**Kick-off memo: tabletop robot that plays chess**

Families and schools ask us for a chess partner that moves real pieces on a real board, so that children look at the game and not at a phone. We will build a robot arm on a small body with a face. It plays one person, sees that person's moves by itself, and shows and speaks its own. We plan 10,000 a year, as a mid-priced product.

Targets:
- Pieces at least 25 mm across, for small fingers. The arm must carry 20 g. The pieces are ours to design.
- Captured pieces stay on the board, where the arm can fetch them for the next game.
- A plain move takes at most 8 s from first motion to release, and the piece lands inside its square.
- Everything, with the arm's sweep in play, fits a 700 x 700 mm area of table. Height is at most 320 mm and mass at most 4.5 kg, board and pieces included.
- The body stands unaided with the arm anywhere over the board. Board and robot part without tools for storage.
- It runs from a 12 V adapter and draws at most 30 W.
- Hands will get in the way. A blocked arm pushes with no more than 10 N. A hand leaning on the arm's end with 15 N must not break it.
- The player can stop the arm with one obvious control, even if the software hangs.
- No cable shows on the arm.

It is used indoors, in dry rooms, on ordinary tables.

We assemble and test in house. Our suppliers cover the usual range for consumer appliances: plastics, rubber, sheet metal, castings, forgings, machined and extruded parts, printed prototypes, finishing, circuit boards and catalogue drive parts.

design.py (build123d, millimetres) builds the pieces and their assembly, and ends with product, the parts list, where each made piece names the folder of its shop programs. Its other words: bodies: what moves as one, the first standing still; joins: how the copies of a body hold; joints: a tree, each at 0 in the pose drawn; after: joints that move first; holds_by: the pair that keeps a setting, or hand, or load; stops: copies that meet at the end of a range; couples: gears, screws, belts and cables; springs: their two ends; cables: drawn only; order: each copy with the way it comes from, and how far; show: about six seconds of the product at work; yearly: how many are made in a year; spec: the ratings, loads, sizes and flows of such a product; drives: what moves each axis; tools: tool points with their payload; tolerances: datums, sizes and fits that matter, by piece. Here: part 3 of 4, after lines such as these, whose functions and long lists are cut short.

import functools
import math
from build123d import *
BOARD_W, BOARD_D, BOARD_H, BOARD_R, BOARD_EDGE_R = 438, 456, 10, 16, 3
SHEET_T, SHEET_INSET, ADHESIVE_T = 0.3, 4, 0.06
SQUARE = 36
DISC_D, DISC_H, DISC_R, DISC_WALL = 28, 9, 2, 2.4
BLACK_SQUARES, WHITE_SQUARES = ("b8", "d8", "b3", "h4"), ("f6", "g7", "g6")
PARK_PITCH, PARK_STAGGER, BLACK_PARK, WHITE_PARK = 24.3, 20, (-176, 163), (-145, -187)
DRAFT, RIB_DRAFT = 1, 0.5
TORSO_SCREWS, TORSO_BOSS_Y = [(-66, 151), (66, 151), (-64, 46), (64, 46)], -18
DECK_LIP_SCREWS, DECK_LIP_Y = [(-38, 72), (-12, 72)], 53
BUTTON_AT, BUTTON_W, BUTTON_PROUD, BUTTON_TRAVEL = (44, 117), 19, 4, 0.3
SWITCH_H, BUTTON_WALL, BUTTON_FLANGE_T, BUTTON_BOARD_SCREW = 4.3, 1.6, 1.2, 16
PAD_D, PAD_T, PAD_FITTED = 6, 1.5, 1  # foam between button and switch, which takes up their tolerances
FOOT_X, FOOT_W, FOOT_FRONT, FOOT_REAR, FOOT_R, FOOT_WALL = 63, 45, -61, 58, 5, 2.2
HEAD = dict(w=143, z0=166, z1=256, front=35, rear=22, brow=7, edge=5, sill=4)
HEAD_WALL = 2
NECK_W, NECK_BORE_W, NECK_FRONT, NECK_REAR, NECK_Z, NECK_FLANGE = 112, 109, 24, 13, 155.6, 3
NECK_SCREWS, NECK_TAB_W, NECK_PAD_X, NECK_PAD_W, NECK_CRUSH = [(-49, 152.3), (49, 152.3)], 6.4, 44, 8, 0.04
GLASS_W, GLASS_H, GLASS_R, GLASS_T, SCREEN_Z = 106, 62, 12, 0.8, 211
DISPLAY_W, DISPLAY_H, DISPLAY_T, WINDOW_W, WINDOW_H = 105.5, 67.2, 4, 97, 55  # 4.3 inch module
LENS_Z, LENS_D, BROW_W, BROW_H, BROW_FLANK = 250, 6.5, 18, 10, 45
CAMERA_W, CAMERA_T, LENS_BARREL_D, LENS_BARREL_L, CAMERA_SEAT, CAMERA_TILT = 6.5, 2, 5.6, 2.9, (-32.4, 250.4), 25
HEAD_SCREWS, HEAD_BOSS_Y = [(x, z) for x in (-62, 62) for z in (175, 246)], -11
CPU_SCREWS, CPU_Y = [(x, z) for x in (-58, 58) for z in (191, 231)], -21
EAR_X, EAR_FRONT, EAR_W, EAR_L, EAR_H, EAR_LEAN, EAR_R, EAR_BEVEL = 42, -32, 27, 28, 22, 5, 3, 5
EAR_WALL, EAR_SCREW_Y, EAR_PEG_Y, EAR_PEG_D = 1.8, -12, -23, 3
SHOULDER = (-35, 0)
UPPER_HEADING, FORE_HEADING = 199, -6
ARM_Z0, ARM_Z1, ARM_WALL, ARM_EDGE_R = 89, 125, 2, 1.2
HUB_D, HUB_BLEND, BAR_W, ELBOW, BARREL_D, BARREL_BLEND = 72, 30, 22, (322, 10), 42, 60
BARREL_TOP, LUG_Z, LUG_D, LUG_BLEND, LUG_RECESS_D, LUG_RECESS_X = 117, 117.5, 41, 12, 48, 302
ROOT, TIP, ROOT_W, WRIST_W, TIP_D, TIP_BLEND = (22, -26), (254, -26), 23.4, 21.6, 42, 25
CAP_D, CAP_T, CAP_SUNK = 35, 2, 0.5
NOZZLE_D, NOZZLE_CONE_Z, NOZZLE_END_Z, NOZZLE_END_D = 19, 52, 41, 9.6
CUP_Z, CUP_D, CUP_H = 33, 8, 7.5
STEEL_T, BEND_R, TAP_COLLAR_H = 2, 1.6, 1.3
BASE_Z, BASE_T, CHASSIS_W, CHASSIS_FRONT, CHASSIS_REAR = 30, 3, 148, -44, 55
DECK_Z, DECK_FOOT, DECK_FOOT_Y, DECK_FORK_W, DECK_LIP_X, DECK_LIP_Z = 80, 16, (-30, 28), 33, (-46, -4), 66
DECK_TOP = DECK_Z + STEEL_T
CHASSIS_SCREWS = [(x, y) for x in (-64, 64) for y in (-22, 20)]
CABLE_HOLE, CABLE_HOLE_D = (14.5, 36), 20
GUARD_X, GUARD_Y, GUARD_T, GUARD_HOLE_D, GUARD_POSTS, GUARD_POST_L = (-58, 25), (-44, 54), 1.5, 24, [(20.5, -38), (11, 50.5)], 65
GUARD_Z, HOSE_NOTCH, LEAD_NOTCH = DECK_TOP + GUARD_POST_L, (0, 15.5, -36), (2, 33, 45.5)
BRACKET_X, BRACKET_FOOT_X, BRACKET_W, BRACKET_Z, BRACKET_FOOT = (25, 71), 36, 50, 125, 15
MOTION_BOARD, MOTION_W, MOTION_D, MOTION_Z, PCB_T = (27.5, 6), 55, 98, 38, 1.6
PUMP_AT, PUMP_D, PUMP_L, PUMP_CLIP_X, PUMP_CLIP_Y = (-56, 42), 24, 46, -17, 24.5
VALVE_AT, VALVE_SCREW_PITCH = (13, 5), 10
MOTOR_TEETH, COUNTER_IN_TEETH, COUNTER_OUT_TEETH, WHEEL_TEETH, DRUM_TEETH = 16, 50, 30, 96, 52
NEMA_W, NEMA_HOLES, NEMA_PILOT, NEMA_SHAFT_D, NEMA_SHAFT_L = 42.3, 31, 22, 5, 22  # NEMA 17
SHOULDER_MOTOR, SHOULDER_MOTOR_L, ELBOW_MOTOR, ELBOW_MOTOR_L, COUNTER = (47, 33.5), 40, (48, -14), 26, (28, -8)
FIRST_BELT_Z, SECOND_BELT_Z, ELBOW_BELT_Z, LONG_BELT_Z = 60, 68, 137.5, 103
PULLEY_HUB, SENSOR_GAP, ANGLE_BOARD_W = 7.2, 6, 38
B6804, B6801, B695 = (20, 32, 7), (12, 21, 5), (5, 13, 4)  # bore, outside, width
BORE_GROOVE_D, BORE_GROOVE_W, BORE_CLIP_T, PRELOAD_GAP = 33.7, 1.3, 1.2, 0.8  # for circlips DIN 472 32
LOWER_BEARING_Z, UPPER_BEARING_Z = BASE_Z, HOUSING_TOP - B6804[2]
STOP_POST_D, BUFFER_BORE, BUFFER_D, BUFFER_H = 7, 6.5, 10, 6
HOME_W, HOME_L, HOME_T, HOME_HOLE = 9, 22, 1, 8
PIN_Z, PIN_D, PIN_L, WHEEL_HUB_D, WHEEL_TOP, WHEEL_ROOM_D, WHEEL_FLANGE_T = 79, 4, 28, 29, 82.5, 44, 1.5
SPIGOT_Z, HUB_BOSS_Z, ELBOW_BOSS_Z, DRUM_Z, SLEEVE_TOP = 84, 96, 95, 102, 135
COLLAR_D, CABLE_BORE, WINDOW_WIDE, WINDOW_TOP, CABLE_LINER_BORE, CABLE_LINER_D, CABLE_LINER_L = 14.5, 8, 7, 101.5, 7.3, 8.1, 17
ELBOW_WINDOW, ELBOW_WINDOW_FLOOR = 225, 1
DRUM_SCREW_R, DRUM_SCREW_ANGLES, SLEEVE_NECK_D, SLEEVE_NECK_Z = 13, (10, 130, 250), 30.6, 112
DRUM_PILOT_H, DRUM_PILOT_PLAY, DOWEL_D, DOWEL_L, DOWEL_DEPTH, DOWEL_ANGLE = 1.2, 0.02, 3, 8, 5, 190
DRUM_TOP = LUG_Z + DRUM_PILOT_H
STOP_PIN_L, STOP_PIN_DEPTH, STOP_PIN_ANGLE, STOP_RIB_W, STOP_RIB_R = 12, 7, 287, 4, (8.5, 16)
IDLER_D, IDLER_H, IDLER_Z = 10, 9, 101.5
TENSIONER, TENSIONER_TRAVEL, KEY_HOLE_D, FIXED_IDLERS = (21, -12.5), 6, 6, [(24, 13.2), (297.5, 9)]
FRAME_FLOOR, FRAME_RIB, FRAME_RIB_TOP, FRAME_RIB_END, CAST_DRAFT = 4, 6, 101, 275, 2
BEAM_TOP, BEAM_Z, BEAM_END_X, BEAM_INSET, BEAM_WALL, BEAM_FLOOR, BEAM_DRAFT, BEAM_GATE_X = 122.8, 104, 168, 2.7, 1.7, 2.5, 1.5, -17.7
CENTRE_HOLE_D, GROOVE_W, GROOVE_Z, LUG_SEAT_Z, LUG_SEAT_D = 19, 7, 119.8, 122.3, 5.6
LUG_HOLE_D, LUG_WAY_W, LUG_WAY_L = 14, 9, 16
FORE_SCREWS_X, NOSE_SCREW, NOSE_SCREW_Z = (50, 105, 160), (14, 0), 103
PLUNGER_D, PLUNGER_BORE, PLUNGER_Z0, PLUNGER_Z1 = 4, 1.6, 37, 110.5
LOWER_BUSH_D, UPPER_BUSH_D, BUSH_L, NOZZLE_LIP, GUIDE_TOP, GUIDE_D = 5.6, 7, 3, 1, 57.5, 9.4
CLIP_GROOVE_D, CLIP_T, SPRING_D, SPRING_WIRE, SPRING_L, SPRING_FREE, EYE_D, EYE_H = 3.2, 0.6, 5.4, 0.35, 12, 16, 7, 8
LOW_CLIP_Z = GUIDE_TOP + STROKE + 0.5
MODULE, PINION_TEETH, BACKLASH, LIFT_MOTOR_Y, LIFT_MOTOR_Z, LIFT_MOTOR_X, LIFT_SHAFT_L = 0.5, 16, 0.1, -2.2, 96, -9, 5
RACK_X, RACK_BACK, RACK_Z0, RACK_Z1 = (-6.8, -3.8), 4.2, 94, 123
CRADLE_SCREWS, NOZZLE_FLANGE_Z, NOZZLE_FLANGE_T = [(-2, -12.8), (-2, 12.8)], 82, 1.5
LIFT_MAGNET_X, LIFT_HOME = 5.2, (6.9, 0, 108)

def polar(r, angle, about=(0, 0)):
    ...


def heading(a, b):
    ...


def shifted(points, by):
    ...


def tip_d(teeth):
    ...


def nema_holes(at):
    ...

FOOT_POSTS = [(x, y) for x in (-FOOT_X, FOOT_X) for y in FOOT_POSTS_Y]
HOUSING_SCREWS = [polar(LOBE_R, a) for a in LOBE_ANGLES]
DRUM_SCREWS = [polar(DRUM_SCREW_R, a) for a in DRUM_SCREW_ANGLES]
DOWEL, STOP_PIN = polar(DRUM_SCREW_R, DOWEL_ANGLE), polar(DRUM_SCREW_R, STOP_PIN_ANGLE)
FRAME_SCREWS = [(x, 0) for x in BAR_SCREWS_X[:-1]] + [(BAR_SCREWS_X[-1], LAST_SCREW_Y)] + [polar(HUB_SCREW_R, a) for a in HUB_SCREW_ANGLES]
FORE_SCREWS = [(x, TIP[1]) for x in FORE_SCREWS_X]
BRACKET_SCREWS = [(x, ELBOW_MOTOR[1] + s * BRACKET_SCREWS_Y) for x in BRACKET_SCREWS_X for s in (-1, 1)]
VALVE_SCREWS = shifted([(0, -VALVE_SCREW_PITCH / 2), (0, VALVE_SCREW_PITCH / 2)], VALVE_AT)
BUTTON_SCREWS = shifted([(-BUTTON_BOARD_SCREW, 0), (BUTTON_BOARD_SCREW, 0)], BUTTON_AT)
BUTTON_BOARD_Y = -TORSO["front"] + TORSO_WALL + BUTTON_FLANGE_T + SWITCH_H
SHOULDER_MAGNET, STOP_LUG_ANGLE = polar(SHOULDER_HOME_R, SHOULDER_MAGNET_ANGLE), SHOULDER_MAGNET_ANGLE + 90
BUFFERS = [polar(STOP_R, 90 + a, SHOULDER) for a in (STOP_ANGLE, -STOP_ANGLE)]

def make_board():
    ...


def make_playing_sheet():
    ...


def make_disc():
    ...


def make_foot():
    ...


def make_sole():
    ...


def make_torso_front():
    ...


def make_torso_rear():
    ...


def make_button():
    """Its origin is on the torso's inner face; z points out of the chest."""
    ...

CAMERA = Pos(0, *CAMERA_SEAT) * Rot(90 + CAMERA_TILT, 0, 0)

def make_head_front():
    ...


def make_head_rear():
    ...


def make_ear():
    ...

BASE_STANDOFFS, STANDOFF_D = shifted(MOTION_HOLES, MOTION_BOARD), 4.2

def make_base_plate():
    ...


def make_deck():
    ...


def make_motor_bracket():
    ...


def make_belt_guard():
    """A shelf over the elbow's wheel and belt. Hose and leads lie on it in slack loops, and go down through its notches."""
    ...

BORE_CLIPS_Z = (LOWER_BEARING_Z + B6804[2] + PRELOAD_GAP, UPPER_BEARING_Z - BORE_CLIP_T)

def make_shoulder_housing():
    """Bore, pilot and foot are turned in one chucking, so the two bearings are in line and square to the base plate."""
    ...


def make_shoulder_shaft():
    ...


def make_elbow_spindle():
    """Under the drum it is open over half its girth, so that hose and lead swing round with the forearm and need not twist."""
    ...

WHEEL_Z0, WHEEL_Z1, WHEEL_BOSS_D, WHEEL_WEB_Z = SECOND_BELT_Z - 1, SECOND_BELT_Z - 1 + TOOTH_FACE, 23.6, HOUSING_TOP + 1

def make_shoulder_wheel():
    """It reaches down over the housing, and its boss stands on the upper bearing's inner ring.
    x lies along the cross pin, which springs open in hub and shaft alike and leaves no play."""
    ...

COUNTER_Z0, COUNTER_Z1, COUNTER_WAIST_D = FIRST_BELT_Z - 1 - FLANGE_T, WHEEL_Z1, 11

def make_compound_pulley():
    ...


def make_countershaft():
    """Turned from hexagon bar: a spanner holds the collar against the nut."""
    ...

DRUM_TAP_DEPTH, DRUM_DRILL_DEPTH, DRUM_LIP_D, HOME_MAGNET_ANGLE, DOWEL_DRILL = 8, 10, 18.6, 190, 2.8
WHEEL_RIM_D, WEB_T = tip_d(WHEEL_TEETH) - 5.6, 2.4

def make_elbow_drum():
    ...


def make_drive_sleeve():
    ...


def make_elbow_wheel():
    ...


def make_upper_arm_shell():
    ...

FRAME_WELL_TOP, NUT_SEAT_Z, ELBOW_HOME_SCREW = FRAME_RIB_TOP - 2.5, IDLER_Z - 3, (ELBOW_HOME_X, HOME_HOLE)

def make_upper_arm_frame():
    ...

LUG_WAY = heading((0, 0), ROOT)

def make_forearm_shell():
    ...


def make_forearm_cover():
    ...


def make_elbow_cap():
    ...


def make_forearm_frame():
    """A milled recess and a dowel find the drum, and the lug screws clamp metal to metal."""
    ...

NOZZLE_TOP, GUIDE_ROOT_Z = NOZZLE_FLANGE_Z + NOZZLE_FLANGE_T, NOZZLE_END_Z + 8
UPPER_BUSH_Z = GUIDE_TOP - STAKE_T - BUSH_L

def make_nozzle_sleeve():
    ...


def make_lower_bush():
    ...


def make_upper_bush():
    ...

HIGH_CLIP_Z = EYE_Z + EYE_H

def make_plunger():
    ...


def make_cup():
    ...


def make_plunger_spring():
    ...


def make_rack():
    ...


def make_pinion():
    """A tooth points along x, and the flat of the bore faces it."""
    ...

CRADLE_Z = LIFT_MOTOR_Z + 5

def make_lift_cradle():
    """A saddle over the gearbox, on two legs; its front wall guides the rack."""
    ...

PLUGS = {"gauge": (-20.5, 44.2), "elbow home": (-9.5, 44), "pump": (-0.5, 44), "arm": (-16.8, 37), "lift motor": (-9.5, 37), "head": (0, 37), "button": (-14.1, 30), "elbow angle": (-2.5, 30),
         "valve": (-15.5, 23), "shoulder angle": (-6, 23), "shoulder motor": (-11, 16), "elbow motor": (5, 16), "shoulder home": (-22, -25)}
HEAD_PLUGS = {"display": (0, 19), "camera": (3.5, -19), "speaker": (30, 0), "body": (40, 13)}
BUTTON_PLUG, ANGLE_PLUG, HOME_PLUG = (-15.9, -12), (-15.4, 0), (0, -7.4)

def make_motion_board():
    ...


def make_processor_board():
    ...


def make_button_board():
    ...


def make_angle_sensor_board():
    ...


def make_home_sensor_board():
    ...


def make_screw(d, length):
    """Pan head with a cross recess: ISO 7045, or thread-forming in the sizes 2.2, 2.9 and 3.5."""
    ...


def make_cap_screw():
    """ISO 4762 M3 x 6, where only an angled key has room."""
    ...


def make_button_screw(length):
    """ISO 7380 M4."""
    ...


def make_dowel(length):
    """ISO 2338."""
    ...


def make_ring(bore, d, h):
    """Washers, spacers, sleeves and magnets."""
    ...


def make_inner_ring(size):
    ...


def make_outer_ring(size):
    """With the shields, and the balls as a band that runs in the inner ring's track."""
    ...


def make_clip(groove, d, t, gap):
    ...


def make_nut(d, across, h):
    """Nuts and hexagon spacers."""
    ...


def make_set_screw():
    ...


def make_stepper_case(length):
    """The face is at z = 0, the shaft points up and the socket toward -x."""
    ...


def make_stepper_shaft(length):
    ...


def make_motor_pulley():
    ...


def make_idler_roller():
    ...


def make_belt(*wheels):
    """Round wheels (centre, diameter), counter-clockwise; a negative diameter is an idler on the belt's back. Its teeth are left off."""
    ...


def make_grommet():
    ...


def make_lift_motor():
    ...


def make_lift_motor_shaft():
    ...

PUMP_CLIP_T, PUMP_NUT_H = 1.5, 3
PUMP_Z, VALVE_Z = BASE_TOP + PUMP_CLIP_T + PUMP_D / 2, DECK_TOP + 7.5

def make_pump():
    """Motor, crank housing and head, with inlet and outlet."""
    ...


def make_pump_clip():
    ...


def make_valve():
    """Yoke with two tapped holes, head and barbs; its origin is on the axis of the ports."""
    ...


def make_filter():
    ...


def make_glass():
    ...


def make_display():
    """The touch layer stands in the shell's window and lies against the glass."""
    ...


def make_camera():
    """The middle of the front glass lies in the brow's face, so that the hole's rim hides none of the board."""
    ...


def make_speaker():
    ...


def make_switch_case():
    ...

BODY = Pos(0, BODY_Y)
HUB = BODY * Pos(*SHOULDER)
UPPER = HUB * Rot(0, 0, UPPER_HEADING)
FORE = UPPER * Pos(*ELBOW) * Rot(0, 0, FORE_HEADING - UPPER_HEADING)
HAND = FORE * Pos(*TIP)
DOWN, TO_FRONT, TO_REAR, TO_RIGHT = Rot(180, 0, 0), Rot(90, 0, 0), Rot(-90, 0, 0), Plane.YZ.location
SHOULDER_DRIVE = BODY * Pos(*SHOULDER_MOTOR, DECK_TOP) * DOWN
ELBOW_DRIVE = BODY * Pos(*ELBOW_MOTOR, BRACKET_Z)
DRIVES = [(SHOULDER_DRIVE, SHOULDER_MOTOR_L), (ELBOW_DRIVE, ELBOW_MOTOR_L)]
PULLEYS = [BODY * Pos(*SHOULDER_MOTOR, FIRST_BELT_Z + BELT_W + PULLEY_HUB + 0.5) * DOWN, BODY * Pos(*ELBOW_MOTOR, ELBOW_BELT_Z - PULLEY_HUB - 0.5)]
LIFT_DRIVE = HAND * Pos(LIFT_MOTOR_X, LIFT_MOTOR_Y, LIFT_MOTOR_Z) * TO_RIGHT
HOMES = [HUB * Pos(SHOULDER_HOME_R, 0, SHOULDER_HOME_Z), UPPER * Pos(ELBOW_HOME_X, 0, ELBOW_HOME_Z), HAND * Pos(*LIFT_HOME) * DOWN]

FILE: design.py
CHEST = BODY * Pos(BUTTON_AT[0], BUTTON_BOARD_Y, BUTTON_AT[1]) * TO_FRONT
EARS = [BODY * Pos(x, 0, HEAD["z1"]) * Rot(DRAFT, 0, 0) for x in (-EAR_X, EAR_X)]
IDLERS = [TENSIONER, *FIXED_IDLERS]
MAIN_BEARINGS = [HUB * Pos(0, 0, z) for z in (LOWER_BEARING_Z, UPPER_BEARING_Z)]
STUB_BEARINGS = [UPPER * Pos(*at, z) for at, top in (((0, 0), SLEEVE_TOP), (ELBOW, LUG_Z)) for z in (DRUM_Z, top - B6801[2])]
COUNTER_BEARINGS = [BODY * Pos(*COUNTER, z) for z in (COUNTER_Z0, COUNTER_Z1 - B695[2])]
STUB_TOPS = [UPPER * Pos(0, 0, SLEEVE_TOP), UPPER * Pos(*ELBOW, LUG_Z)]
FACE_Y = -HEAD["front"]


def on(frame, points, z, turn=Pos()):
    return [frame * Pos(x, y, z) * turn for x, y in points]


def from_rear(points, y):
    return [BODY * Pos(x, y, z) * TO_REAR for x, z in points]


def middle_of(square):
    return ((ord(square[0]) - ord("a") - 3.5) * SQUARE, (int(square[1]) - 4.5) * SQUARE)


def discs(squares, first, step, stagger, count):
    in_play = [middle_of(square) for square in squares]
    parked = [(first[0] + k * step[0] + k % 2 * stagger[0], first[1] + k * step[1] + k % 2 * stagger[1]) for k in range(count - len(squares))]
    return on(Pos(), in_play + parked, BOARD_H)


if __name__ == "__main__":
    disc, foot, sole, ear = make_disc(), make_foot(), make_sole(), make_ear()
    home_board, angle_board, pulley, roller = make_home_sensor_board(), make_angle_sensor_board(), make_motor_pulley(), make_idler_roller()
    assembly = Compound(children=[
        BODY * make_deck(),  # Deck-1
        BODY * make_base_plate(),  # Base plate-1
        BODY * make_motor_bracket(),  # Motor bracket-1
        *[BODY * Pos(x, 0) * foot for x in (-FOOT_X, FOOT_X)],  # Foot
        *[BODY * Pos(x, 0) * sole for x in (-FOOT_X, FOOT_X)],  # Sole
        *[at * make_ring(3.2, 7, 0.5) for at in on(BODY, FOOT_POSTS, BASE_Z - 3)],  # Foot washer
        *[at * make_screw(3, 8) for at in on(BODY, FOOT_POSTS, BASE_Z - 3, DOWN)],  # Foot screw
        *[at * make_screw(3, 8) for at in on(BODY, CHASSIS_SCREWS, BASE_Z, DOWN)],  # Chassis screw
        *[at * make_screw(3, 6) for at in on(BODY, BRACKET_SCREWS, DECK_Z, DOWN)],  # Bracket screw
        BODY * Pos(*CABLE_HOLE, DECK_TOP) * make_grommet(),  # Grommet-1
        *[at * make_nut(3, 5.5, GUARD_POST_L) for at in on(BODY, GUARD_POSTS, DECK_TOP)],  # Guard post
        BODY * make_belt_guard(),  # Belt guard-1
        *[at * make_screw(3, 8) for at in on(BODY, GUARD_POSTS, DECK_Z, DOWN) + on(BODY, GUARD_POSTS, GUARD_Z + GUARD_T)],  # Guard screw

        HUB * make_shoulder_housing(),  # Shoulder housing-1
        *[at * make_button_screw(10) for at in on(HUB, HOUSING_SCREWS, BASE_Z, DOWN)],  # Housing screw
        *[HUB * Pos(0, 0, z) * make_clip(28, BORE_GROOVE_D, BORE_CLIP_T, 6) for z in BORE_CLIPS_Z],  # Housing circlip
        *[at * make_outer_ring(B6804) for at in MAIN_BEARINGS],  # Shoulder bearing outer
        *[at * make_inner_ring(B6804) for at in MAIN_BEARINGS],  # Shoulder bearing inner
        HUB * Pos(0, 0, LOWER_BEARING_Z + B6804[2]) * make_ring(27, 31.6, PRELOAD_GAP),  # Shoulder wave washer-1
        HUB * Pos(0, 0, LOWER_BEARING_Z - 1.2) * make_clip(19, 23.6, 1.2, 3),  # Shoulder circlip-1
        UPPER * make_shoulder_shaft(),  # Shoulder shaft-1
        UPPER * Pos(-PIN_L / 2, 0, PIN_Z) * TO_RIGHT * make_clip(PIN_D - 1.6, PIN_D, PIN_L, 0.4),  # Cross pin-1
        UPPER * make_shoulder_wheel(),  # Shoulder wheel-1
        UPPER * Pos(*SHOULDER_MAGNET, WHEEL_Z0) * make_ring(0, 4, 2),  # Shoulder magnet-1
        *[at * make_ring(4, STOP_POST_D, BUFFER_H) for at in on(BODY, BUFFERS, DECK_TOP)],  # Stop post
        *[at * make_ring(BUFFER_BORE, BUFFER_D, BUFFER_H) for at in on(BODY, BUFFERS, DECK_TOP)],  # Buffer
        *[at * make_button_screw(8) for at in on(BODY, BUFFERS, DECK_Z, DOWN)],  # Stop screw
        BODY * Pos(*COUNTER) * make_countershaft(),  # Countershaft-1
        BODY * Pos(*COUNTER, DECK_TOP) * make_ring(5.3, 10, 1),  # Countershaft washer-1
        BODY * Pos(*COUNTER, DECK_TOP + 1) * make_nut(5, 8, 4.7),  # Countershaft nut-1
        BODY * Pos(*COUNTER) * make_compound_pulley(),  # Compound pulley-1
        *[at * make_outer_ring(B695) for at in COUNTER_BEARINGS],  # Pulley bearing outer
        *[at * make_inner_ring(B695) for at in COUNTER_BEARINGS],  # Pulley bearing inner
        BODY * Pos(*COUNTER, COUNTER_Z0 - 0.6) * make_clip(4.8, 7.4, 0.6, 1),  # Countershaft circlip-1
        BODY * Pos(0, 0, FIRST_BELT_Z) * make_belt((SHOULDER_MOTOR, tip_d(MOTOR_TEETH)), (COUNTER, tip_d(COUNTER_IN_TEETH))),  # First shoulder belt-1
        BODY * Pos(0, 0, SECOND_BELT_Z) * make_belt((COUNTER, tip_d(COUNTER_OUT_TEETH)), (SHOULDER, tip_d(WHEEL_TEETH))),  # Second shoulder belt-1

        SHOULDER_DRIVE * make_stepper_case(SHOULDER_MOTOR_L),  # Shoulder motor-1
        SHOULDER_DRIVE * make_stepper_shaft(SHOULDER_MOTOR_L),  # Shoulder rotor-1
        ELBOW_DRIVE * make_stepper_case(ELBOW_MOTOR_L),  # Elbow motor-1
        ELBOW_DRIVE * make_stepper_shaft(ELBOW_MOTOR_L),  # Elbow rotor-1
        *[at * make_cap_screw() for drive, _ in DRIVES for at in on(drive, nema_holes((0, 0)), STEEL_T)],  # Motor screw
        *[at * pulley for at in PULLEYS],  # Motor pulley
        *[at * Pos(NEMA_SHAFT_D / 2 + 3.5, 0, PULLEY_HUB / 2) * TO_RIGHT * make_set_screw() for at in PULLEYS],  # Set screw
        *[drive * Pos(0, 0, -length - 3) * make_ring(0, 6, 2) for drive, length in DRIVES],  # Angle magnet
        *[at * make_ring(3.2, 6, SENSOR_GAP) for drive, length in DRIVES for at in on(drive, nema_holes((0, 0))[:2], -length - SENSOR_GAP)],  # Sensor spacer
        *[drive * Pos(0, 0, -length - SENSOR_GAP - PCB_T) * angle_board for drive, length in DRIVES],  # Angle sensor board
        *[at * make_screw(3, 12) for drive, length in DRIVES for at in on(drive, nema_holes((0, 0))[:2], -length - SENSOR_GAP - PCB_T, DOWN)],  # Sensor screw
        *[at * home_board for at in HOMES],  # Home sensor board
        *[at * Pos(0, HOME_HOLE, HOME_T) * make_screw(2, 5) for at in HOMES[:2]],  # Home sensor screw
        HOMES[2] * Pos(0, HOME_HOLE, HOME_T) * make_screw(2.2, 6.5),  # Lift sensor screw-1

        BODY * Pos(0, 0, ELBOW_BELT_Z) * make_belt((ELBOW_MOTOR, tip_d(MOTOR_TEETH)), (SHOULDER, tip_d(WHEEL_TEETH))),  # Elbow belt-1
        UPPER * make_elbow_wheel(),  # Elbow wheel-1
        *[at * make_screw(2.5, 8) for at in on(UPPER, DRUM_SCREWS, SLEEVE_TOP + WEB_T + 0.1)],  # Wheel screw
        UPPER * make_drive_sleeve(),  # Drive sleeve-1
        *[frame * Pos(*DOWEL, top - DOWEL_DEPTH) * make_dowel(DOWEL_L) for frame, top in ((UPPER, SLEEVE_TOP), (FORE, DRUM_TOP))],  # Dowel
        *[at * Pos(0, 0, 1.3 - CABLE_LINER_L) * make_ring(CABLE_LINER_BORE, CABLE_LINER_D, CABLE_LINER_L) for at in STUB_TOPS],  # Cable liner

        UPPER * Pos(*polar(DRUM_SCREW_R, HOME_MAGNET_ANGLE), DRUM_Z) * make_ring(0, 3, 2),  # Home magnet-1
        *[at * make_outer_ring(B6801) for at in STUB_BEARINGS],  # Elbow bearing outer
        *[at * make_inner_ring(B6801) for at in STUB_BEARINGS],  # Elbow bearing inner
        *[at * make_ring(12.2, 14.8, 0.5) for at in STUB_TOPS],  # Elbow wave washer
        *[at * Pos(0, 0, 0.5) * make_clip(11.5, 15, 1, 2) for at in STUB_TOPS],  # Elbow circlip
        UPPER * make_upper_arm_frame(),  # Upper arm frame-1
        UPPER * make_upper_arm_shell(),  # Upper arm shell-1
        *[at * make_screw(2.9, 9.5) for at in on(UPPER, FRAME_SCREWS, FRAME_WELL_TOP, DOWN)],  # Upper arm screw
        *[at * make_ring(3, 5.2, IDLER_H) for at in on(UPPER, IDLERS, IDLER_Z)],  # Idler core
        *[at * roller for at in on(UPPER, IDLERS, IDLER_Z)],  # Idler roller
        *[at * make_screw(3, 16) for at in on(UPPER, IDLERS, IDLER_Z + IDLER_H)],  # Idler screw
        UPPER * Pos(*TENSIONER, NUT_SEAT_Z - 2.4) * Rot(0, 0, 90) * make_nut(3, 5.5, 2.4),  # Tensioner nut-1
        UPPER * Pos(0, 0, LONG_BELT_Z) * make_belt(((0, 0), tip_d(DRUM_TEETH)), (TENSIONER, -IDLER_D), (ELBOW, tip_d(DRUM_TEETH)), *[(at, -IDLER_D) for at in FIXED_IDLERS[::-1]]),  # Long belt-1
        UPPER * Pos(*ELBOW) * Rot(0, 0, ELBOW_WINDOW) * make_elbow_spindle(),  # Elbow spindle-1

        FORE * make_elbow_drum(),  # Elbow drum-1
        FORE * Pos(*STOP_PIN, DRUM_Z + STOP_PIN_DEPTH - STOP_PIN_L) * make_dowel(STOP_PIN_L),  # Stop pin-1
        FORE * make_forearm_frame(),  # Forearm frame-1
        FORE * make_forearm_shell(),  # Forearm shell-1
        FORE * make_forearm_cover(),  # Forearm cover-1
        *[at * make_screw(2.9, 13) for at in on(FORE, FORE_SCREWS, BEAM_Z - 2, DOWN)],  # Forearm screw
        HAND * Pos(*NOSE_SCREW, NOSE_SCREW_Z - 2) * DOWN * make_screw(2.2, 9.5),  # Nose screw-1
        *[at * make_screw(2.5, 10) for at in on(FORE, DRUM_SCREWS, LUG_SEAT_Z)],  # Lug screw
        FORE * Pos(0, 0, ARM_Z1 - CAP_SUNK) * make_elbow_cap(),  # Elbow cap-1

        HAND * make_nozzle_sleeve(),  # Nozzle sleeve-1
        HAND * Pos(0, 0, NOZZLE_END_Z + NOZZLE_LIP) * make_lower_bush(),  # Lower bush-1
        HAND * Pos(0, 0, UPPER_BUSH_Z) * make_upper_bush(),  # Upper bush-1
        HAND * make_lift_cradle(),  # Lift cradle-1
        *[at * make_screw(2.2, 9.5) for at in on(HAND, CRADLE_SCREWS, NOZZLE_TOP + 2.5)],  # Cradle screw
        LIFT_DRIVE * make_lift_motor(),  # Lift motor-1
        LIFT_DRIVE * make_lift_motor_shaft(),  # Lift motor shaft-1
        LIFT_DRIVE * Pos(0, 0, RACK_X[0] - LIFT_MOTOR_X) * make_pinion(),  # Pinion-1
        HAND * make_rack(),  # Rack-1
        HAND * Pos(LIFT_MAGNET_X, 0, HIGH_CLIP_Z - 2) * make_ring(0, 3, 2),  # Home magnet-2
        HAND * make_plunger(),  # Plunger-1
        *[HAND * Pos(0, 0, z) * Rot(0, 0, 180) * make_clip(CLIP_GROOVE_D, 7, CLIP_T, 2.7) for z in (LOW_CLIP_Z, HIGH_CLIP_Z)],  # Plunger clip
        HAND * Pos(0, 0, LOW_CLIP_Z + CLIP_T) * make_plunger_spring(),  # Plunger spring-1
        HAND * Pos(0, 0, CUP_Z) * make_cup(),  # Cup-1

        BODY * Pos(*PUMP_AT, PUMP_Z) * make_pump(),  # Pump-1
        BODY * Pos(PUMP_CLIP_X, PUMP_AT[1], PUMP_Z) * make_pump_clip(),  # Pump clip-1
        BODY * Pos(PUMP_CLIP_X, PUMP_CLIP_Y, BASE_Z) * DOWN * make_screw(3, 8),  # Pump screw-1
        BODY * Pos(*VALVE_AT, VALVE_Z) * make_valve(),  # Valve-1
        BODY * Pos(*VALVE_AT, VALVE_Z) * make_filter(),  # Filter-1
        *[at * make_screw(2, 5) for at in on(BODY, VALVE_SCREWS, DECK_Z, DOWN)],  # Valve screw
        *[at * make_ring(3, STANDOFF_D, MOTION_Z - BASE_Z) for at in on(BODY, BASE_STANDOFFS, BASE_Z)],  # Standoff
        BODY * Pos(*MOTION_BOARD, MOTION_Z) * make_motion_board(),  # Motion board-1
        *[at * make_cap_screw() for at in on(BODY, BASE_STANDOFFS, MOTION_Z + PCB_T)],  # Motion board screw

        BODY * make_torso_front(),  # Torso front-1
        BODY * make_torso_rear(),  # Torso rear-1
        *[at * make_screw(3.5, 13) for at in from_rear(TORSO_SCREWS, TORSO_BOSS_Y + 2)],  # Torso screw
        *[at * make_screw(3, 6) for at in from_rear(DECK_LIP_SCREWS, DECK_LIP_Y + 2)],  # Deck screw
        CHEST * Pos(0, 0, SWITCH_H + BUTTON_FLANGE_T) * make_button(),  # Button-1
        CHEST * Pos(0, 0, SWITCH_H + PAD_FITTED - PAD_T) * make_ring(0, PAD_D, PAD_T),  # Button pad-1
        CHEST * Pos(0, 0, -PCB_T) * make_button_board(),  # Button board-1
        CHEST * make_switch_case(),  # Switch-1
        CHEST * Pos(0, 0, 2) * make_ring(0, 3.5, SWITCH_H - 2),  # Switch stem-1
        *[at * make_screw(2.2, 6.5) for at in from_rear(BUTTON_SCREWS, BUTTON_BOARD_Y + PCB_T)],  # Button board screw

        BODY * make_head_front(),  # Head front-1
        BODY * make_head_rear(),  # Head rear-1
        *[at * make_screw(2.9, 9.5) for at in from_rear(HEAD_SCREWS, HEAD_BOSS_Y + 2)],  # Head screw
        *[at * make_screw(2.9, 13) for at in from_rear(NECK_SCREWS, HEAD_WALL - NECK_FRONT)],  # Neck screw
        *[at * ear for at in EARS],  # Ear
        *[at * Pos(0, EAR_SCREW_Y, -HEAD_WALL) * DOWN * make_screw(2.9, 9.5) for at in EARS],  # Ear screw
        BODY * Pos(0, FACE_Y + GLASS_T, SCREEN_Z) * TO_FRONT * make_glass(),  # Screen glass-1
        BODY * Pos(0, FACE_Y + HEAD_WALL, SCREEN_Z) * TO_REAR * make_display(),  # Display-1
        BODY * CAMERA * make_camera(),  # Camera-1
        BODY * Pos(0, CPU_Y, SCREEN_Z) * TO_REAR * make_processor_board(),  # Processor board-1
        *[at * make_screw(2.9, 9.5) for at in from_rear(CPU_SCREWS, CPU_Y + PCB_T)],  # Processor board screw
        BODY * Pos(0, HEAD["rear"] - HEAD_WALL, SCREEN_Z) * TO_FRONT * make_speaker(),  # Speaker-1

        Pos() * make_board(),  # Board-1
        Pos(0, 0, BOARD_H - SHEET_T) * make_playing_sheet(),  # Playing sheet-1
        *[at * disc for at in discs(BLACK_SQUARES, BLACK_PARK, (0, -PARK_PITCH), (-PARK_STAGGER, 0), 16)],  # Black disc
        *[at * disc for at in discs(WHITE_SQUARES, WHITE_PARK, (PARK_PITCH, 0), (0, -PARK_STAGGER), 16)],  # White disc
    ])


# ---------------------------------------------------------------- the product
def copies(name, last, first=1):
    return [f"{name}-{k}" for k in range(first, last + 1)]


def one(*names):
    return [f"{name}-1" for name in names]


def point(frame, x=0, y=0, z=0):
    return [round(v, 3) for v in (frame * Pos(x, y, z)).position]


def way(frame, x, y, z):
    return [round(a - b, 3) for a, b in zip(point(frame, x, y, z), point(frame))]


def made(name, material, finish, **more):
    return {name: {"folder": name.lower().replace(" ", "_"), "material": material, "finish": finish, **more}}


def bought(what, *names, **more):
    return {name: {"bought": what, **more} for name in names}


def tapped(d, pitch, points, z0, z1):
    return [{"male": False, "d": d, "pitch": pitch, "from": [x, y, z0], "to": [x, y, z1]} for x, y in points]


def stepper(what, name, length, grams):
    holes = nema_holes((0, 0))
    return {**bought(what, f"{name} motor", finish="black paint", material="steel", grams=grams, threads=tapped(3, 0.5, holes, 0, -5) + tapped(3, 0.5, holes, -length, 6 - length)),
            **bought(what, f"{name} rotor", finish="steel", material="steel")}


def bearing(name, k):
    return [f"{name} bearing outer-{k}", f"{name} bearing inner-{k}"]


def hinge(name, on_body, at, axis=(0, 0, 1), **more):
    return {"name": name, "type": "hinge", "on": on_body, "moves": name, "at": at, "axis": list(axis), **more}


def put(names, come, travel):
    return {"put": names, "from": list(come), "travel": travel}


def group(name, steps):
    return {"group": name, "steps": steps}


def reach(square):
    """Shoulder and elbow, from the pose as drawn, that bring the cup over a square."""
    x, y = middle_of(square)
    hub, upper, fore = point(HUB)[:2], math.hypot(*ELBOW), math.hypot(*TIP)
    far = math.dist(hub, (x, y))
    at_hub = math.degrees(math.acos((upper**2 + far**2 - fore**2) / (2 * upper * far)))
    bend = 180 - math.degrees(math.acos((upper**2 + fore**2 - far**2) / (2 * upper * fore)))
    upper_0, fore_0 = UPPER_HEADING + heading((0, 0), ELBOW), FORE_HEADING + heading((0, 0), TIP)
    return {"shoulder": round(heading(hub, (x, y)) % 360 - at_hub - upper_0, 1), "elbow": round(bend - (fore_0 - upper_0) % 360, 1)}


WHITE, TAN, ZINC, STEEL, ALU = "white plastic", "#b9aa78 plastic", "zinc steel", "steel", "aluminium"
SHEET_STEEL, BAR_STEEL, ACETAL = "galvanised steel DX51D", "free-cutting steel 11SMnPb30", "acetal (POM)"
ABOVE, BELOW, REAR, FRONT, LEFT, RIGHT = (0, 0, 1), (0, 0, -1), (0, 1, 0), (0, -1, 0), (-1, 0, 0), (1, 0, 0)
ALONG = way(HAND, 1, 0, 0)
PICK = BOARD_H + DISC_H - CUP_Z
DISCS = copies("Black disc", 16) + copies("White disc", 16)


def motor_steps(name, k, front, back):
    return [{"put": one(f"{name} motor", f"{name} rotor")}, put([f"Motor pulley-{k}"], front, 25), put([f"Set screw-{k}"], RIGHT, 8), put([f"Angle magnet-{k}"], back, 10),
            put(copies("Sensor spacer", 2 * k, 2 * k - 1), back, 10), put([f"Angle sensor board-{k}"], back, 10), put(copies("Sensor screw", 2 * k, 2 * k - 1), back, 15)]


def drum_steps(name, k):
    return [{"put": one(name)}, put(bearing("Elbow", 2 * k - 1), BELOW, 10), put(bearing("Elbow", 2 * k), ABOVE, 10), put([f"Dowel-{k}"], ABOVE, 8)]


# The long belt is laid before its idlers push it in. The first shoulder belt is set by its motor, the second by the deck, whose screws are driven from below.
# Leads and hose have no steps here; simplified. The finished arm lead goes from the elbow toward the body before the upper arm's shell, its two JST SH plugs first:
# these are 6 x 2.8 and 4 x 2.8 and pass liners and windows. Its other end is laid in the forearm's frame and plugged in before shell and cover close round it.
# The machine screws of drives and links carry a nylon locking patch; set screws and nuts, which touch no plastic, get threadlocker.
UPPER_ARM_STEPS = [
    {"put": one("Upper arm frame")}, put(one("Shoulder shaft"), BELOW, 60), put(one("Elbow spindle"), ABOVE, 15), put(copies("Cable liner", 2), ABOVE, 20),
    put(["Home sensor board-2"], ABOVE, 45), put(["Home sensor screw-2"], ABOVE, 10),
    group("sleeve", [*drum_steps("Drive sleeve", 1), put(["Home magnet-1"], BELOW, 5)]), put(["@sleeve"], ABOVE, 40),
    group("drum", [*drum_steps("Elbow drum", 2), put(one("Stop pin"), BELOW, 10)]), put(["@drum"], ABOVE, 25),
    put(copies("Elbow wave washer", 2), ABOVE, 6), put(copies("Elbow circlip", 2), ABOVE, 6), {"put": one("Long belt"), "in_place": "threaded"},
    *[{"put": [f"Idler core-{k}", f"Idler roller-{k}"], "path": [way(UPPER, 0, side, 0), [0, 0, 40]]} for k, side in ((2, 1), (3, 1), (1, -1))],
    put(one("Tensioner nut"), BELOW, 12), put(copies("Idler screw", 3), ABOVE, 30),
    put(one("Upper arm shell"), ABOVE, 55), put(copies("Upper arm screw", len(FRAME_SCREWS)), BELOW, 25), put(one("Elbow wheel"), ABOVE, 10), put(copies("Wheel screw", 3), ABOVE, 15),
    group("shoulder wheel", [{"put": one("Shoulder wheel")}, put(one("Shoulder magnet"), BELOW, 5)]), put(["@shoulder wheel"], BELOW, 60), put(one("Cross pin"), way(UPPER, -1, 0, 0), 30)]
LIFT_STEPS = [
    {"put": one("Forearm cover")},
    group("nozzle", [{"put": one("Nozzle sleeve")}, put(one("Lower bush"), ABOVE, 45), put(one("Upper bush"), ABOVE, 35)]), put(["@nozzle"], ABOVE, 50),
    group("plunger", [{"put": one("Plunger")}, put(["Plunger clip-1"], ALONG, 8), put(one("Plunger spring"), ABOVE, 30),
                      group("rack", [{"put": one("Rack")}, put(["Home magnet-2"], ABOVE, 25)]), put(["@rack"], ABOVE, 20), put(["Plunger clip-2"], ALONG, 12)]),
    put(["@plunger"], ABOVE, 75), put(one("Cup"), BELOW, 10),
    group("lift drive", [{"put": one("Lift motor", "Lift motor shaft")}, put(one("Pinion"), ALONG, 6)]),
    {"put": ["@lift drive"], "path": [way(HAND, -3.5, 0, 0), [0, 0, 35]]}, put(one("Lift cradle"), ABOVE, 45), put(copies("Cradle screw", 2), ABOVE, 30)]
HOUSING_STEPS = [
    {"put": one("Shoulder housing")}, put(["Housing circlip-2"], ABOVE, 10), put(["Housing circlip-1"], BELOW, 10), put(bearing("Shoulder", 2), ABOVE, 10),
    put(["Home sensor board-1"], ABOVE, 15), put(["Home sensor screw-1"], ABOVE, 15)]
BASE_STEPS = [
    {"put": one("Base plate")}, put(copies("Standoff", 4), BELOW, 10), group("housing", HOUSING_STEPS), put(["@housing"], ABOVE, 10), put(copies("Housing screw", 3), BELOW, 15),
    group("pump", [{"put": one("Pump")}, put(one("Pump clip"), RIGHT, 20)]), put(["@pump"], ABOVE, 45), put(one("Pump screw"), BELOW, 10),
    put(one("Motion board"), ABOVE, 45), put(copies("Motion board screw", 4), ABOVE, 10)]
HEAD_STEPS = [
    {"put": one("Head front")}, put(copies("Ear", 2), ABOVE, 10), put(copies("Ear screw", 2), BELOW, 15), put(one("Screen glass"), FRONT, 10),
    put(one("Display", "Camera"), REAR, 40), put(one("Processor board"), REAR, 30), put(copies("Processor board screw", 4), REAR, 25),
    group("head rear", [{"put": one("Head rear")}, put(one("Speaker"), FRONT, 35)]), put(["@head rear"], REAR, 30), put(copies("Head screw", 4), REAR, 45)]
ORDER = [
    {"put": one("Deck")}, put(one("Grommet"), ABOVE, 8),
    put(copies("Stop post", 2), ABOVE, 10), put(copies("Stop screw", 2), BELOW, 12), put(copies("Buffer", 2), ABOVE, 10),
    put(one("Countershaft"), BELOW, 60), put(one("Countershaft washer"), ABOVE, 10), put(one("Countershaft nut"), ABOVE, 10),
    group("valve", [{"put": one("Valve")}, put(one("Filter"), FRONT, 10)]), put(["@valve"], ABOVE, 10), put(copies("Valve screw", 2), BELOW, 10),
    group("shoulder drive", motor_steps("Shoulder", 1, BELOW, ABOVE)), put(["@shoulder drive"], ABOVE, 30), put(copies("Motor screw", 4), BELOW, 10),
    group("elbow drive", [{"put": one("Motor bracket")}, group("elbow motor", motor_steps("Elbow", 2, ABOVE, BELOW)), put(["@elbow motor"], LEFT, 55), put(copies("Motor screw", 8, 5), ABOVE, 10)]),
    put(["@elbow drive"], ABOVE, 50), put(copies("Bracket screw", 4), BELOW, 10),
    put(copies("Guard post", 2), ABOVE, 70), put(copies("Guard screw", 2), BELOW, 10),
    group("compound pulley", [{"put": one("Compound pulley")}, put(bearing("Pulley", 1), BELOW, 8), put(bearing("Pulley", 2), ABOVE, 8)]), put(["@compound pulley"], BELOW, 50),
    put(one("Countershaft circlip"), BELOW, 6), group("upper arm", UPPER_ARM_STEPS), put(["@upper arm"], FRONT, 90),
    *[{"put": one(name), "in_place": "threaded"} for name in ("Second shoulder belt", "First shoulder belt")],
    group("base", BASE_STEPS), put(["@base"], BELOW, 50), put(one("Shoulder wave washer"), BELOW, 15), put(bearing("Shoulder", 1), BELOW, 15), put(one("Shoulder circlip"), BELOW, 6),
    put(copies("Chassis screw", 4), BELOW, 10), {"put": one("Elbow belt"), "in_place": "threaded"}, put(one("Belt guard"), ABOVE, 5), put(copies("Guard screw", 4, 3), ABOVE, 10),
    put(copies("Foot", 2), BELOW, 10), put(copies("Foot washer", 4), BELOW, 30), put(copies("Foot screw", 4), BELOW, 40), put(copies("Sole", 2), BELOW, 5),
    put(one("Forearm frame"), ABOVE, 25), put(copies("Lug screw", 3), ABOVE, 15),
    group("forearm shell", [{"put": one("Forearm shell")}, put(["Home sensor board-3"], BELOW, 25), put(one("Lift sensor screw"), BELOW, 25)]), put(["@forearm shell"], ABOVE, 40),
    group("lift", LIFT_STEPS), put(["@lift"], BELOW, 40), put(copies("Forearm screw", len(FORE_SCREWS)) + one("Nose screw"), BELOW, 40), put(one("Elbow cap"), ABOVE, 6),
    group("chest", [{"put": one("Torso front")}, put(one("Button"), REAR, 60), put(one("Button pad"), REAR, 60),
                    group("button board", [{"put": one("Button board")}, put(one("Switch", "Switch stem"), FRONT, 6)]), put(["@button board"], REAR, 50), put(copies("Button board screw", 2), REAR, 15)]),
    put(["@chest"], FRONT, 60), group("head", HEAD_STEPS), put(["@head"], REAR, 40), put(copies("Neck screw", 2), REAR, 15),
    put(one("Torso rear"), REAR, 80), put(copies("Torso screw", 4) + copies("Deck screw", 2), REAR, 90),
    group("board", [{"put": one("Board")}, put(one("Playing sheet"), ABOVE, 5)]), put(["@board"], ABOVE, 12), put(DISCS, ABOVE, 10)]


def cable(d, finish, *runs):
    """Each run is a body, its frame and corners in that frame. The cable takes every corner with a radius of a little over 3 d."""
    corners = [(body, Vector(point(frame, *at))) for body, frame, points in runs for at in points]
    ways = [(b - a).normalized() for (_, a), (_, b) in zip(corners, corners[1:])]
    through = [(*corners[0], ways[0])]
    for (body, at), before, after in zip(corners[1:], ways, ways[1:]):
        lead = 3.1 * d * math.tan(math.radians(before.get_angle(after)) / 2)
        through += [(body, at - before * lead, before), (body, at + after * lead, after)] if lead > 0.01 else [(body, at, after)]
    through.append((*corners[-1], ways[-1]))
    return {"d": d, "finish": finish, "through": [[body, [round(v, 2) for v in at], [round(v, 3) for v in to]] for body, at, to in through]}


def wires(d, colours, step, *runs):
    """Single cores side by side, a step apart."""
    return [cable(d, f"{colour} rubber", *[(body, Pos(*[v * (k - (len(colours) - 1) / 2) for v in step]) * frame, points) for body, frame, points in runs]) for k, colour in enumerate(colours)]


def fixed(*corners):
    return ("frame", BODY, corners)


def socket(name):
    return shifted([PLUGS[name]], MOTION_BOARD)[0]


def lane(name):
    return shifted([GROMMET_PLACES[name]], CABLE_HOLE)[0]


def through_deck(name, z, fan=(66, 51)):
    """From a height above its place in the grommet, down through it and across to its socket."""
    return fixed((*lane(name), z), (*lane(name), fan[0]), (*socket(name), fan[1]), (*socket(name), PLUG_Z))


def shaft_lane(side):
    return -1.3, side * 1.55


def along_arm(side, d):
    """Down the shoulder shaft and beside the frame's rib; in a slack bow through the barrel and up the elbow spindle; over the lug and along the forearm's trough.
    Side -1 is the right of the bars."""
    (back, off), low, over = shaft_lane(side), 97.9, ARM_Z1 - ARM_WALL - d / 2
    spindle, exit_way, lane_y = UPPER * Pos(*ELBOW) * Rot(0, 0, BOW_ANGLE), FORE * Rot(0, 0, LUG_WAY), ROOT[1] + side * 4.9
    return [("upper arm", UPPER, [(back, off, SLEEVE_TOP), (back, off, low), (17, off, low), (48, side * 6.9, 97), (FRAME_RIB_END, side * 6.9, 97), (ELBOW[0] - 26, side * 1.6 - 5.2, 97)]),
            ("upper arm", spindle, [(16.7 - side * 1.4, -off, 97.2), (back, -off, 97.2)]),
            ("forearm", exit_way, [(back, off, over + 1.8), (LUG_WAY_L - 1, off, over), (34 - 4 * side, off, over)]),
            ("forearm", FORE, [(FORE_SCREWS_X[0] - 6, lane_y, over), (FORE_SCREWS_X[0] + 25, lane_y, TROUGH_Z), (BEAM_END_X, lane_y, TROUGH_Z)])]


def over_shaft(x, y, z):
    return point(Pos(*SHOULDER) * Rot(0, 0, UPPER_HEADING), x, y, z)


def backward(*runs):
    return [(body, frame, corners[::-1]) for body, frame, corners in runs[::-1]]


LEAD, HOSE, FLAT = "black rubber", "#e6e6e2 rubber", "#c98a2b plastic"
PAIR, TRIPLE = ("red", "black"), ("red", "yellow", "black")
PLUG_Z, LOOP_Z, TROUGH_Z, BOW_ANGLE, HOSE_D, ARM_LEAD_D = MOTION_Z + PCB_T + 3, GUARD_Z + GUARD_T + 1.5, 116, 245, 3, 2.1
GROMMET_PLACES = {"pump": (-1.5, -5), "valve": (-5.5, -5), "button": (-6.9, -1.4), "gauge": (-6.4, 2), "elbow home": (-3, 5), "arm": (0.5, 5.5), "head": (4.5, 3.5),
                  "elbow angle": (5.8, -3), "elbow motor": (1.6, -6.2), "shoulder motor": (0.6, -2.5), "shoulder angle": (0.3, 1)}
MOTOR_SOCKETS = [(x - NEMA_W / 2 - 3, y, z) for (x, y), z in ((SHOULDER_MOTOR, DECK_TOP + SHOULDER_MOTOR_L - 5), (ELBOW_MOTOR, BRACKET_Z - ELBOW_MOTOR_L + 5))]
ANGLE_SOCKETS = [(x + ANGLE_PLUG[0], y, z) for (x, y), z in ((SHOULDER_MOTOR, DECK_TOP + SHOULDER_MOTOR_L + SENSOR_GAP - 1.5), (ELBOW_MOTOR, BRACKET_Z - ELBOW_MOTOR_L - SENSOR_GAP + 1.5))]
HEAD_SOCKETS = {name: (x, CPU_Y + PCB_T + 1, SCREEN_Z - y) for name, (x, y) in HEAD_PLUGS.items()}
BUTTON_SOCKET = (BUTTON_AT[0] + BUTTON_PLUG[0], BUTTON_BOARD_Y - 1.5, BUTTON_AT[1] + BUTTON_PLUG[1])
ENCODER_X, PUMP_PORT_X, DISPLAY_BACK = LIFT_MOTOR_X - 28.5, PUMP_AT[0] + PUMP_L + 5, FACE_Y + HEAD_WALL + DISPLAY_T
# Behind the lift motor the hose hangs in a bow, whose weight draws it back as the plunger rises.
HOSE_BOW = [(-60, -5, 93), (-24, -5, 120.5)]

# Rails: 12 V 3 A from a plug-in adapter, through the jack, a fuse and a diode, for pump and valve, and through the stop switch (a MOSFET) for both stepper drivers;
# 5 V 2 A from the motion board's converter for the lift's bridge and the head's processor module; 3.3 V 0.6 A on the motion board for its controller and all sensors;
# on the processor board, 3.3 V 2 A for the display, and from it 2.8 V and 1.5 V, 0.3 A each, for the camera's analogue side and core.
# Shoulder motor (1.0 A) and elbow motor (0.8 A): a TMC2226 and a four-core lead each; sense resistors cap them at 0.10 and 0.12 A, the drives' peak torques.
# Their angle sensors: an I2C bus and a four-core lead each. Shoulder and elbow home switches: an input and a three-core lead each.
# Lift motor (0.6 A): a DRV8833, which a 1.5 ohm sense resistor caps at 0.13 A, the rated torque; with its encoder and the lift's home switch on the arm lead, seven loose fine-stranded FEP cores, drawn as their bundle
# Pump and valve: a MOSFET with a flyback diode and a two-core lead each.
# The chest key, with lamp and microphone on a screened five-core lead, whose six-way plug fits no other socket, clears a latch that opens the stop switch and puts the lift's bridge to sleep, whatever the controller does.
CABLES = [
    cable(2.4, LEAD, fixed(MOTOR_SOCKETS[0]), through_deck("shoulder motor", MOTOR_SOCKETS[0][2])),
    cable(2.4, LEAD, fixed(MOTOR_SOCKETS[1], (lane("elbow motor")[0], *MOTOR_SOCKETS[1][1:])), through_deck("elbow motor", MOTOR_SOCKETS[1][2])),
    cable(1.8, LEAD, fixed(ANGLE_SOCKETS[0]), through_deck("shoulder angle", ANGLE_SOCKETS[0][2])),
    cable(1.8, LEAD, fixed(ANGLE_SOCKETS[1], (22, *ANGLE_SOCKETS[1][1:])), through_deck("elbow angle", ANGLE_SOCKETS[1][2])),
    *wires(1, PAIR, (1, 0, 0), fixed((lane("valve")[0], VALVE_AT[1] + 10, VALVE_Z + 5)), through_deck("valve", VALVE_Z + 5)),
    cable(2.4, LEAD, fixed(BUTTON_SOCKET, (lane("button")[0], *BUTTON_SOCKET[1:])), through_deck("button", BUTTON_SOCKET[2])),
    cable(2.4, LEAD, fixed(HEAD_SOCKETS["body"], (HEAD_PLUGS["body"][0], -4, HEAD_SOCKETS["body"][2]), (HEAD_PLUGS["body"][0], -4, LOOP_Z + 8), (lane("head")[0], 8, LOOP_Z)), through_deck("head", LOOP_Z)),
    *wires(1, PAIR, (0, 1.2, 0), fixed((PUMP_AT[0] + 3, PUMP_AT[1], PUMP_Z + PUMP_D / 2 - 0.8), (PUMP_AT[0] + 3, PUMP_AT[1], 64), (-4, 48, 64), (*socket("pump"), 64), (*socket("pump"), PLUG_Z))),
    *wires(0.7, TRIPLE, (0.8, 0.8, 0), ("frame", HOMES[0], [(*HOME_PLUG, 2.5), (0, -22, 2.5)]), fixed((*socket("shoulder home"), 54), (*socket("shoulder home"), PLUG_Z))),
    cable(2, LEAD, ("upper arm", HOMES[1], [(*HOME_PLUG, 2.5), (0, -18, 2.5)]), ("upper arm", UPPER, [(14.5, -18, 100.6), (14.5, 0.3, 100.2), (0.7, 0.3, 99), (0.7, 0.3, SLEEVE_TOP)]),
          fixed(over_shaft(0.7, 0.3, LOOP_Z - 0.5), (SHOULDER[0] - 4, 24, LOOP_Z - 0.5), (-18, 36, LOOP_Z - 0.5)), through_deck("elbow home", LOOP_Z - 0.5)),
    cable(ARM_LEAD_D, LEAD, *backward(through_deck("arm", LOOP_Z)), fixed((-22, 46, LOOP_Z), (SHOULDER[0] - 9, 26, LOOP_Z + 2), over_shaft(*shaft_lane(1), LOOP_Z + 2)), *along_arm(1, ARM_LEAD_D),
          ("forearm", HAND, [(ENCODER_X - 16, 4.9, TROUGH_Z), (ENCODER_X - 2, 1, TROUGH_Z), (ENCODER_X - 2, 1, CRADLE_Z)])),
    # the lift's home switch branches off at the arm lead's plug on the lift motor
    *wires(0.7, TRIPLE, (0.6, -0.6, 0.6), ("forearm", HOMES[2], [(*HOME_PLUG, 2.5), (0, -15.5, 2.5)]),
          ("forearm", HAND, [(-8, 13, 105.5), (-20, 4, 106), (ENCODER_X + 2, 1, 106), (ENCODER_X + 2, 1, CRADLE_Z)])),
    *wires(1, PAIR, (0, 0, 2), fixed(HEAD_SOCKETS["speaker"], (HEAD_PLUGS["speaker"][0], 0, SCREEN_Z), (12, 0, SCREEN_Z), (12, HEAD["rear"] - HEAD_WALL - 2.8, SCREEN_Z))),
    cable(0.3, FLAT, fixed((0, DISPLAY_BACK, 181), (0, HEAD_SOCKETS["display"][1], 181), HEAD_SOCKETS["display"])),
    cable(0.3, FLAT, fixed(point(CAMERA, z=-CAMERA_T), (0, HEAD_SOCKETS["camera"][1], LENS_Z), HEAD_SOCKETS["camera"])),
    # Air: cup, plunger, arm hose, filter, valve, pump. The filter's side port leads to the gauge on the motion board.
    cable(HOSE_D, HOSE, fixed((VALVE_AT[0], VALVE_AT[1] - 36, VALVE_Z), (VALVE_AT[0], -41, VALVE_Z), (VALVE_AT[0], -41, LOOP_Z), (-22, -40, LOOP_Z), (SHOULDER[0] - 6, -22, LOOP_Z), over_shaft(*shaft_lane(-1), LOOP_Z)),
          *along_arm(-1, HOSE_D), ("forearm", HAND, HOSE_BOW), ("plunger", HAND, [(0, 0, HOSE_BOW[-1][2]), (0, 0, PLUNGER_Z1)])),
    cable(HOSE_D, HOSE, fixed((VALVE_AT[0], VALVE_AT[1] + 15, VALVE_Z), (*lane("pump"), VALVE_Z), (*lane("pump"), 66), (lane("pump")[0], PUMP_AT[1], PUMP_Z + 6), (PUMP_PORT_X, PUMP_AT[1], PUMP_Z + 6))),
    cable(HOSE_D, HOSE, fixed((VALVE_AT[0], VALVE_AT[1] - 24, VALVE_Z + 9), (VALVE_AT[0], VALVE_AT[1] - 24, 110), (lane("gauge")[0], 10, 110)), through_deck("gauge", 110, (68, 54))),
]

product = {
    "name": "Board-game robot with a two-link arm",
    "yearly": 10000,
    "pieces": {
        **made("Board", "ABS", TAN), **made("Playing sheet", "PET", TAN),
        # The dark discs are white ones with a printed black face
        "Black disc": {"folder": "disc", "material": "ABS", "finish": "#26262a plastic"},
        "White disc": {"folder": "disc", "material": "ABS", "finish": WHITE},
        **{k: v for name in ("Foot", "Torso front", "Torso rear", "Button", "Head front", "Head rear", "Ear") for k, v in made(name, "ABS", WHITE).items()},
        **made("Nozzle sleeve", "ABS", WHITE, set=True),
        **{k: v for name in ("Upper arm shell", "Forearm shell", "Forearm cover") for k, v in made(name, "PC-ABS", WHITE).items()},
        **{k: v for name in ("Elbow wheel", "Compound pulley", "Rack", "Lower bush", "Upper bush") for k, v in made(name, ACETAL, "#e8e4d8 plastic").items()},
        **{k: v for name in ("Base plate", "Deck", "Motor bracket") for k, v in made(name, SHEET_STEEL, ZINC).items()},
        **{k: v for name in ("Shoulder shaft", "Elbow spindle", "Countershaft") for k, v in made(name, BAR_STEEL, "blackened steel").items()},
        **{k: v for name in ("Drive sleeve", "Elbow drum") for k, v in made(name, "aluminium 6063-T6", ALU).items()},
        **{k: v for name in ("Motion", "Processor", "Button", "Angle sensor", "Home sensor") for k, v in made(f"{name} board", "FR4", "green plastic").items()},
        **{k: v for name in ("Shoulder housing", "Forearm frame") for k, v in made(name, "aluminium A380", ALU).items()},
        **made("Sole", "rubber", "light grey rubber"), **made("Belt guard", "PC", "clear"), **made("Elbow cap", "ABS", "#b39c62 paint"),
        **made("Shoulder wheel", "sintered steel", "blackened steel"), **made("Lift cradle", "PA6", "black plastic"), **made("Pinion", "PA6", "#e8e4d8 plastic"),
        **made("Upper arm frame", "aluminium A380", "white paint"), **made("Plunger", "brass C360", "nickel"),
        **made("Plunger spring", "stainless steel 304", "stainless steel"), **made("Cup", "silicone", "#e6e6e2 rubber"),

        **stepper("stepper motor NEMA 17 x 40, 1.8 deg, 0.32 N m, 1.0 A, rear shaft", "Shoulder", SHOULDER_MOTOR_L, 280),
        **stepper("stepper motor NEMA 17 x 26, 1.8 deg, 0.17 N m, 0.8 A, rear shaft", "Elbow", ELBOW_MOTOR_L, 160),
        **bought("gear motor N20 6 V 100:1, 0.02 N m rated, 0.09 N m and 0.6 A stalled, Hall encoder, D shaft 3 x 5", "Lift motor", finish=STEEL, material="steel", grams=12),
        **bought("gear motor N20 6 V 100:1, 0.02 N m rated, 0.09 N m and 0.6 A stalled, Hall encoder, D shaft 3 x 5", "Lift motor shaft", finish=STEEL, material="steel"),

        **bought("timing pulley 2GT, 16 teeth, bore 5", "Motor pulley", finish=ALU, material="aluminium",
                 threads=[{"male": False, "d": 3, "pitch": 0.5, "from": [6.5, 0, PULLEY_HUB / 2], "to": [2.5, 0, PULLEY_HUB / 2]}]),
        **bought("flanged idler, two ball bearings F623ZZ with shims, 3 x 10 x 9", "Idler core", "Idler roller", finish=STEEL, material="steel"),
        **{k: v for name, length in (("First shoulder belt", 160), ("Second shoulder belt", 260), ("Elbow belt", 288), ("Long belt", 764))
           for k, v in bought(f"timing belt 2GT-{length}, 6 wide", name, finish="black rubber", material="rubber CR").items()},
        **bought("BEARING 6804", "Shoulder bearing outer", "Shoulder bearing inner"), **bought("BEARING 6801", "Elbow bearing outer", "Elbow bearing inner"),
        **bought("BEARING 695", "Pulley bearing outer", "Pulley bearing inner"),
        **bought("wave spring washer 27 x 31.6, 1.6 free", "Shoulder wave washer", finish=STEEL, material="spring steel", flexible=True),
        **bought("wave spring washer 12.2 x 14.8, 1.0 free", "Elbow wave washer", finish=STEEL, material="spring steel", flexible=True),
        **{k: v for name, d in (("Shoulder", 20), ("Elbow", 12), ("Countershaft", 5))
           for k, v in bought(f"circlip DIN 471 {d}", f"{name} circlip", finish="blackened steel", material="spring steel", flexible=True).items()},
        **bought("circlip DIN 472 32", "Housing circlip", finish="blackened steel", material="spring steel", flexible=True),
        **bought("slotted spring pin ISO 8752 4 x 28", "Cross pin", finish="blackened steel", material="spring steel"),
        **bought("ISO2338 3x8", "Dowel"), **bought("ISO2338 3x12", "Stop pin"), **bought("ISO7089 M3", "Foot washer"), **bought("ISO7380 M4x10", "Housing screw"),
        **bought("DIN6799 3.2", "Plunger clip"), **bought("ISO4026 M3x4", "Set screw"), **bought("ISO7380 M4x8", "Stop screw"),
        **bought("ISO4032 M5", "Countershaft nut"), **bought("ISO7089 M5", "Countershaft washer"), **bought("ISO4032 M3", "Tensioner nut"), **bought("STANDOFF M3x8", "Standoff"),
        # The angle magnets are magnetised across their diameter, which this name doesn't say
        **bought("MAGNET 6x2", "Angle magnet"), **bought("MAGNET 4x2", "Shoulder magnet"), **bought("MAGNET 3x2", "Home magnet"),
        **bought("ISO7045 M3x6", "Bracket screw", "Deck screw"), **bought("ISO4762 M3x6", "Motor screw", "Motion board screw"),
        **bought("ISO7045 M3x8", "Foot screw", "Chassis screw", "Guard screw", "Pump screw"), **bought("ISO7045 M3x12", "Sensor screw"), **bought("ISO7045 M3x16", "Idler screw"),
        **bought("ISO7045 M2.5x8", "Wheel screw"), **bought("ISO7045 M2.5x10", "Lug screw"), **bought("ISO7045 M2x5", "Valve screw", "Home sensor screw"),
        **bought("TAPPING 2.9x9.5", "Upper arm screw", "Head screw", "Ear screw", "Processor board screw"), **bought("TAPPING 2.9x13", "Forearm screw", "Neck screw"),
        **bought("TAPPING 2.2x6.5", "Lift sensor screw", "Button board screw"), **bought("TAPPING 2.2x9.5", "Nose screw", "Cradle screw"), **bought("TAPPING 3.5x13", "Torso screw"),
        **bought("nylon spacer 3.2 x 6 x 6", "Sensor spacer", finish=WHITE, material="PA6"),
        **bought("open snap bushing for a 20 mm hole", "Grommet", finish="black plastic", material="PA6", flexible=True),
        **bought("round steel spacer 7 x 6, tapped M4", "Stop post", finish=ZINC, material="steel", threads=tapped(4, 0.7, [(0, 0)], 0, BUFFER_H)),
        **bought("rubber sleeve 6.5 x 10 x 6", "Buffer", finish="black rubber", material="rubber"),
        # The spacer is tapped 10 deep at each end, and drawn with one hole
        **bought("hexagon spacer 5.5 x 65, tapped M3", "Guard post", finish=ZINC, material="steel",
                 threads=tapped(3, 0.5, [(0, 0)], 0, 10) + tapped(3, 0.5, [(0, 0)], GUARD_POST_L, GUARD_POST_L - 10)),
        **bought("PTFE tube 8.1 x 7.3, 17 long", "Cable liner", finish=WHITE, material="PTFE"),
        **bought("self-adhesive foam dot 6 x 1.5", "Button pad", finish="black rubber", material="foam"),
        **bought("diaphragm vacuum pump 24 x 46, 12 V 2.4 W, 50 kPa", "Pump", finish=STEEL, material="steel", grams=45),
        **bought("rubber-lined P-clip 24 x 9 with M3 weld nut", "Pump clip", finish="black rubber", material="steel", grams=6,
                 threads=tapped(3, 0.5, [(0, PUMP_CLIP_Y - PUMP_AT[1])], -PUMP_D / 2, PUMP_NUT_H - PUMP_D / 2)),
        **bought("three-way solenoid air valve 12 V 1.5 W", "Valve", finish=ZINC, material="steel", grams=16, threads=tapped(2, 0.4, [(0, -VALVE_SCREW_PITCH / 2), (0, VALVE_SCREW_PITCH / 2)], -7.5, -3.5)),
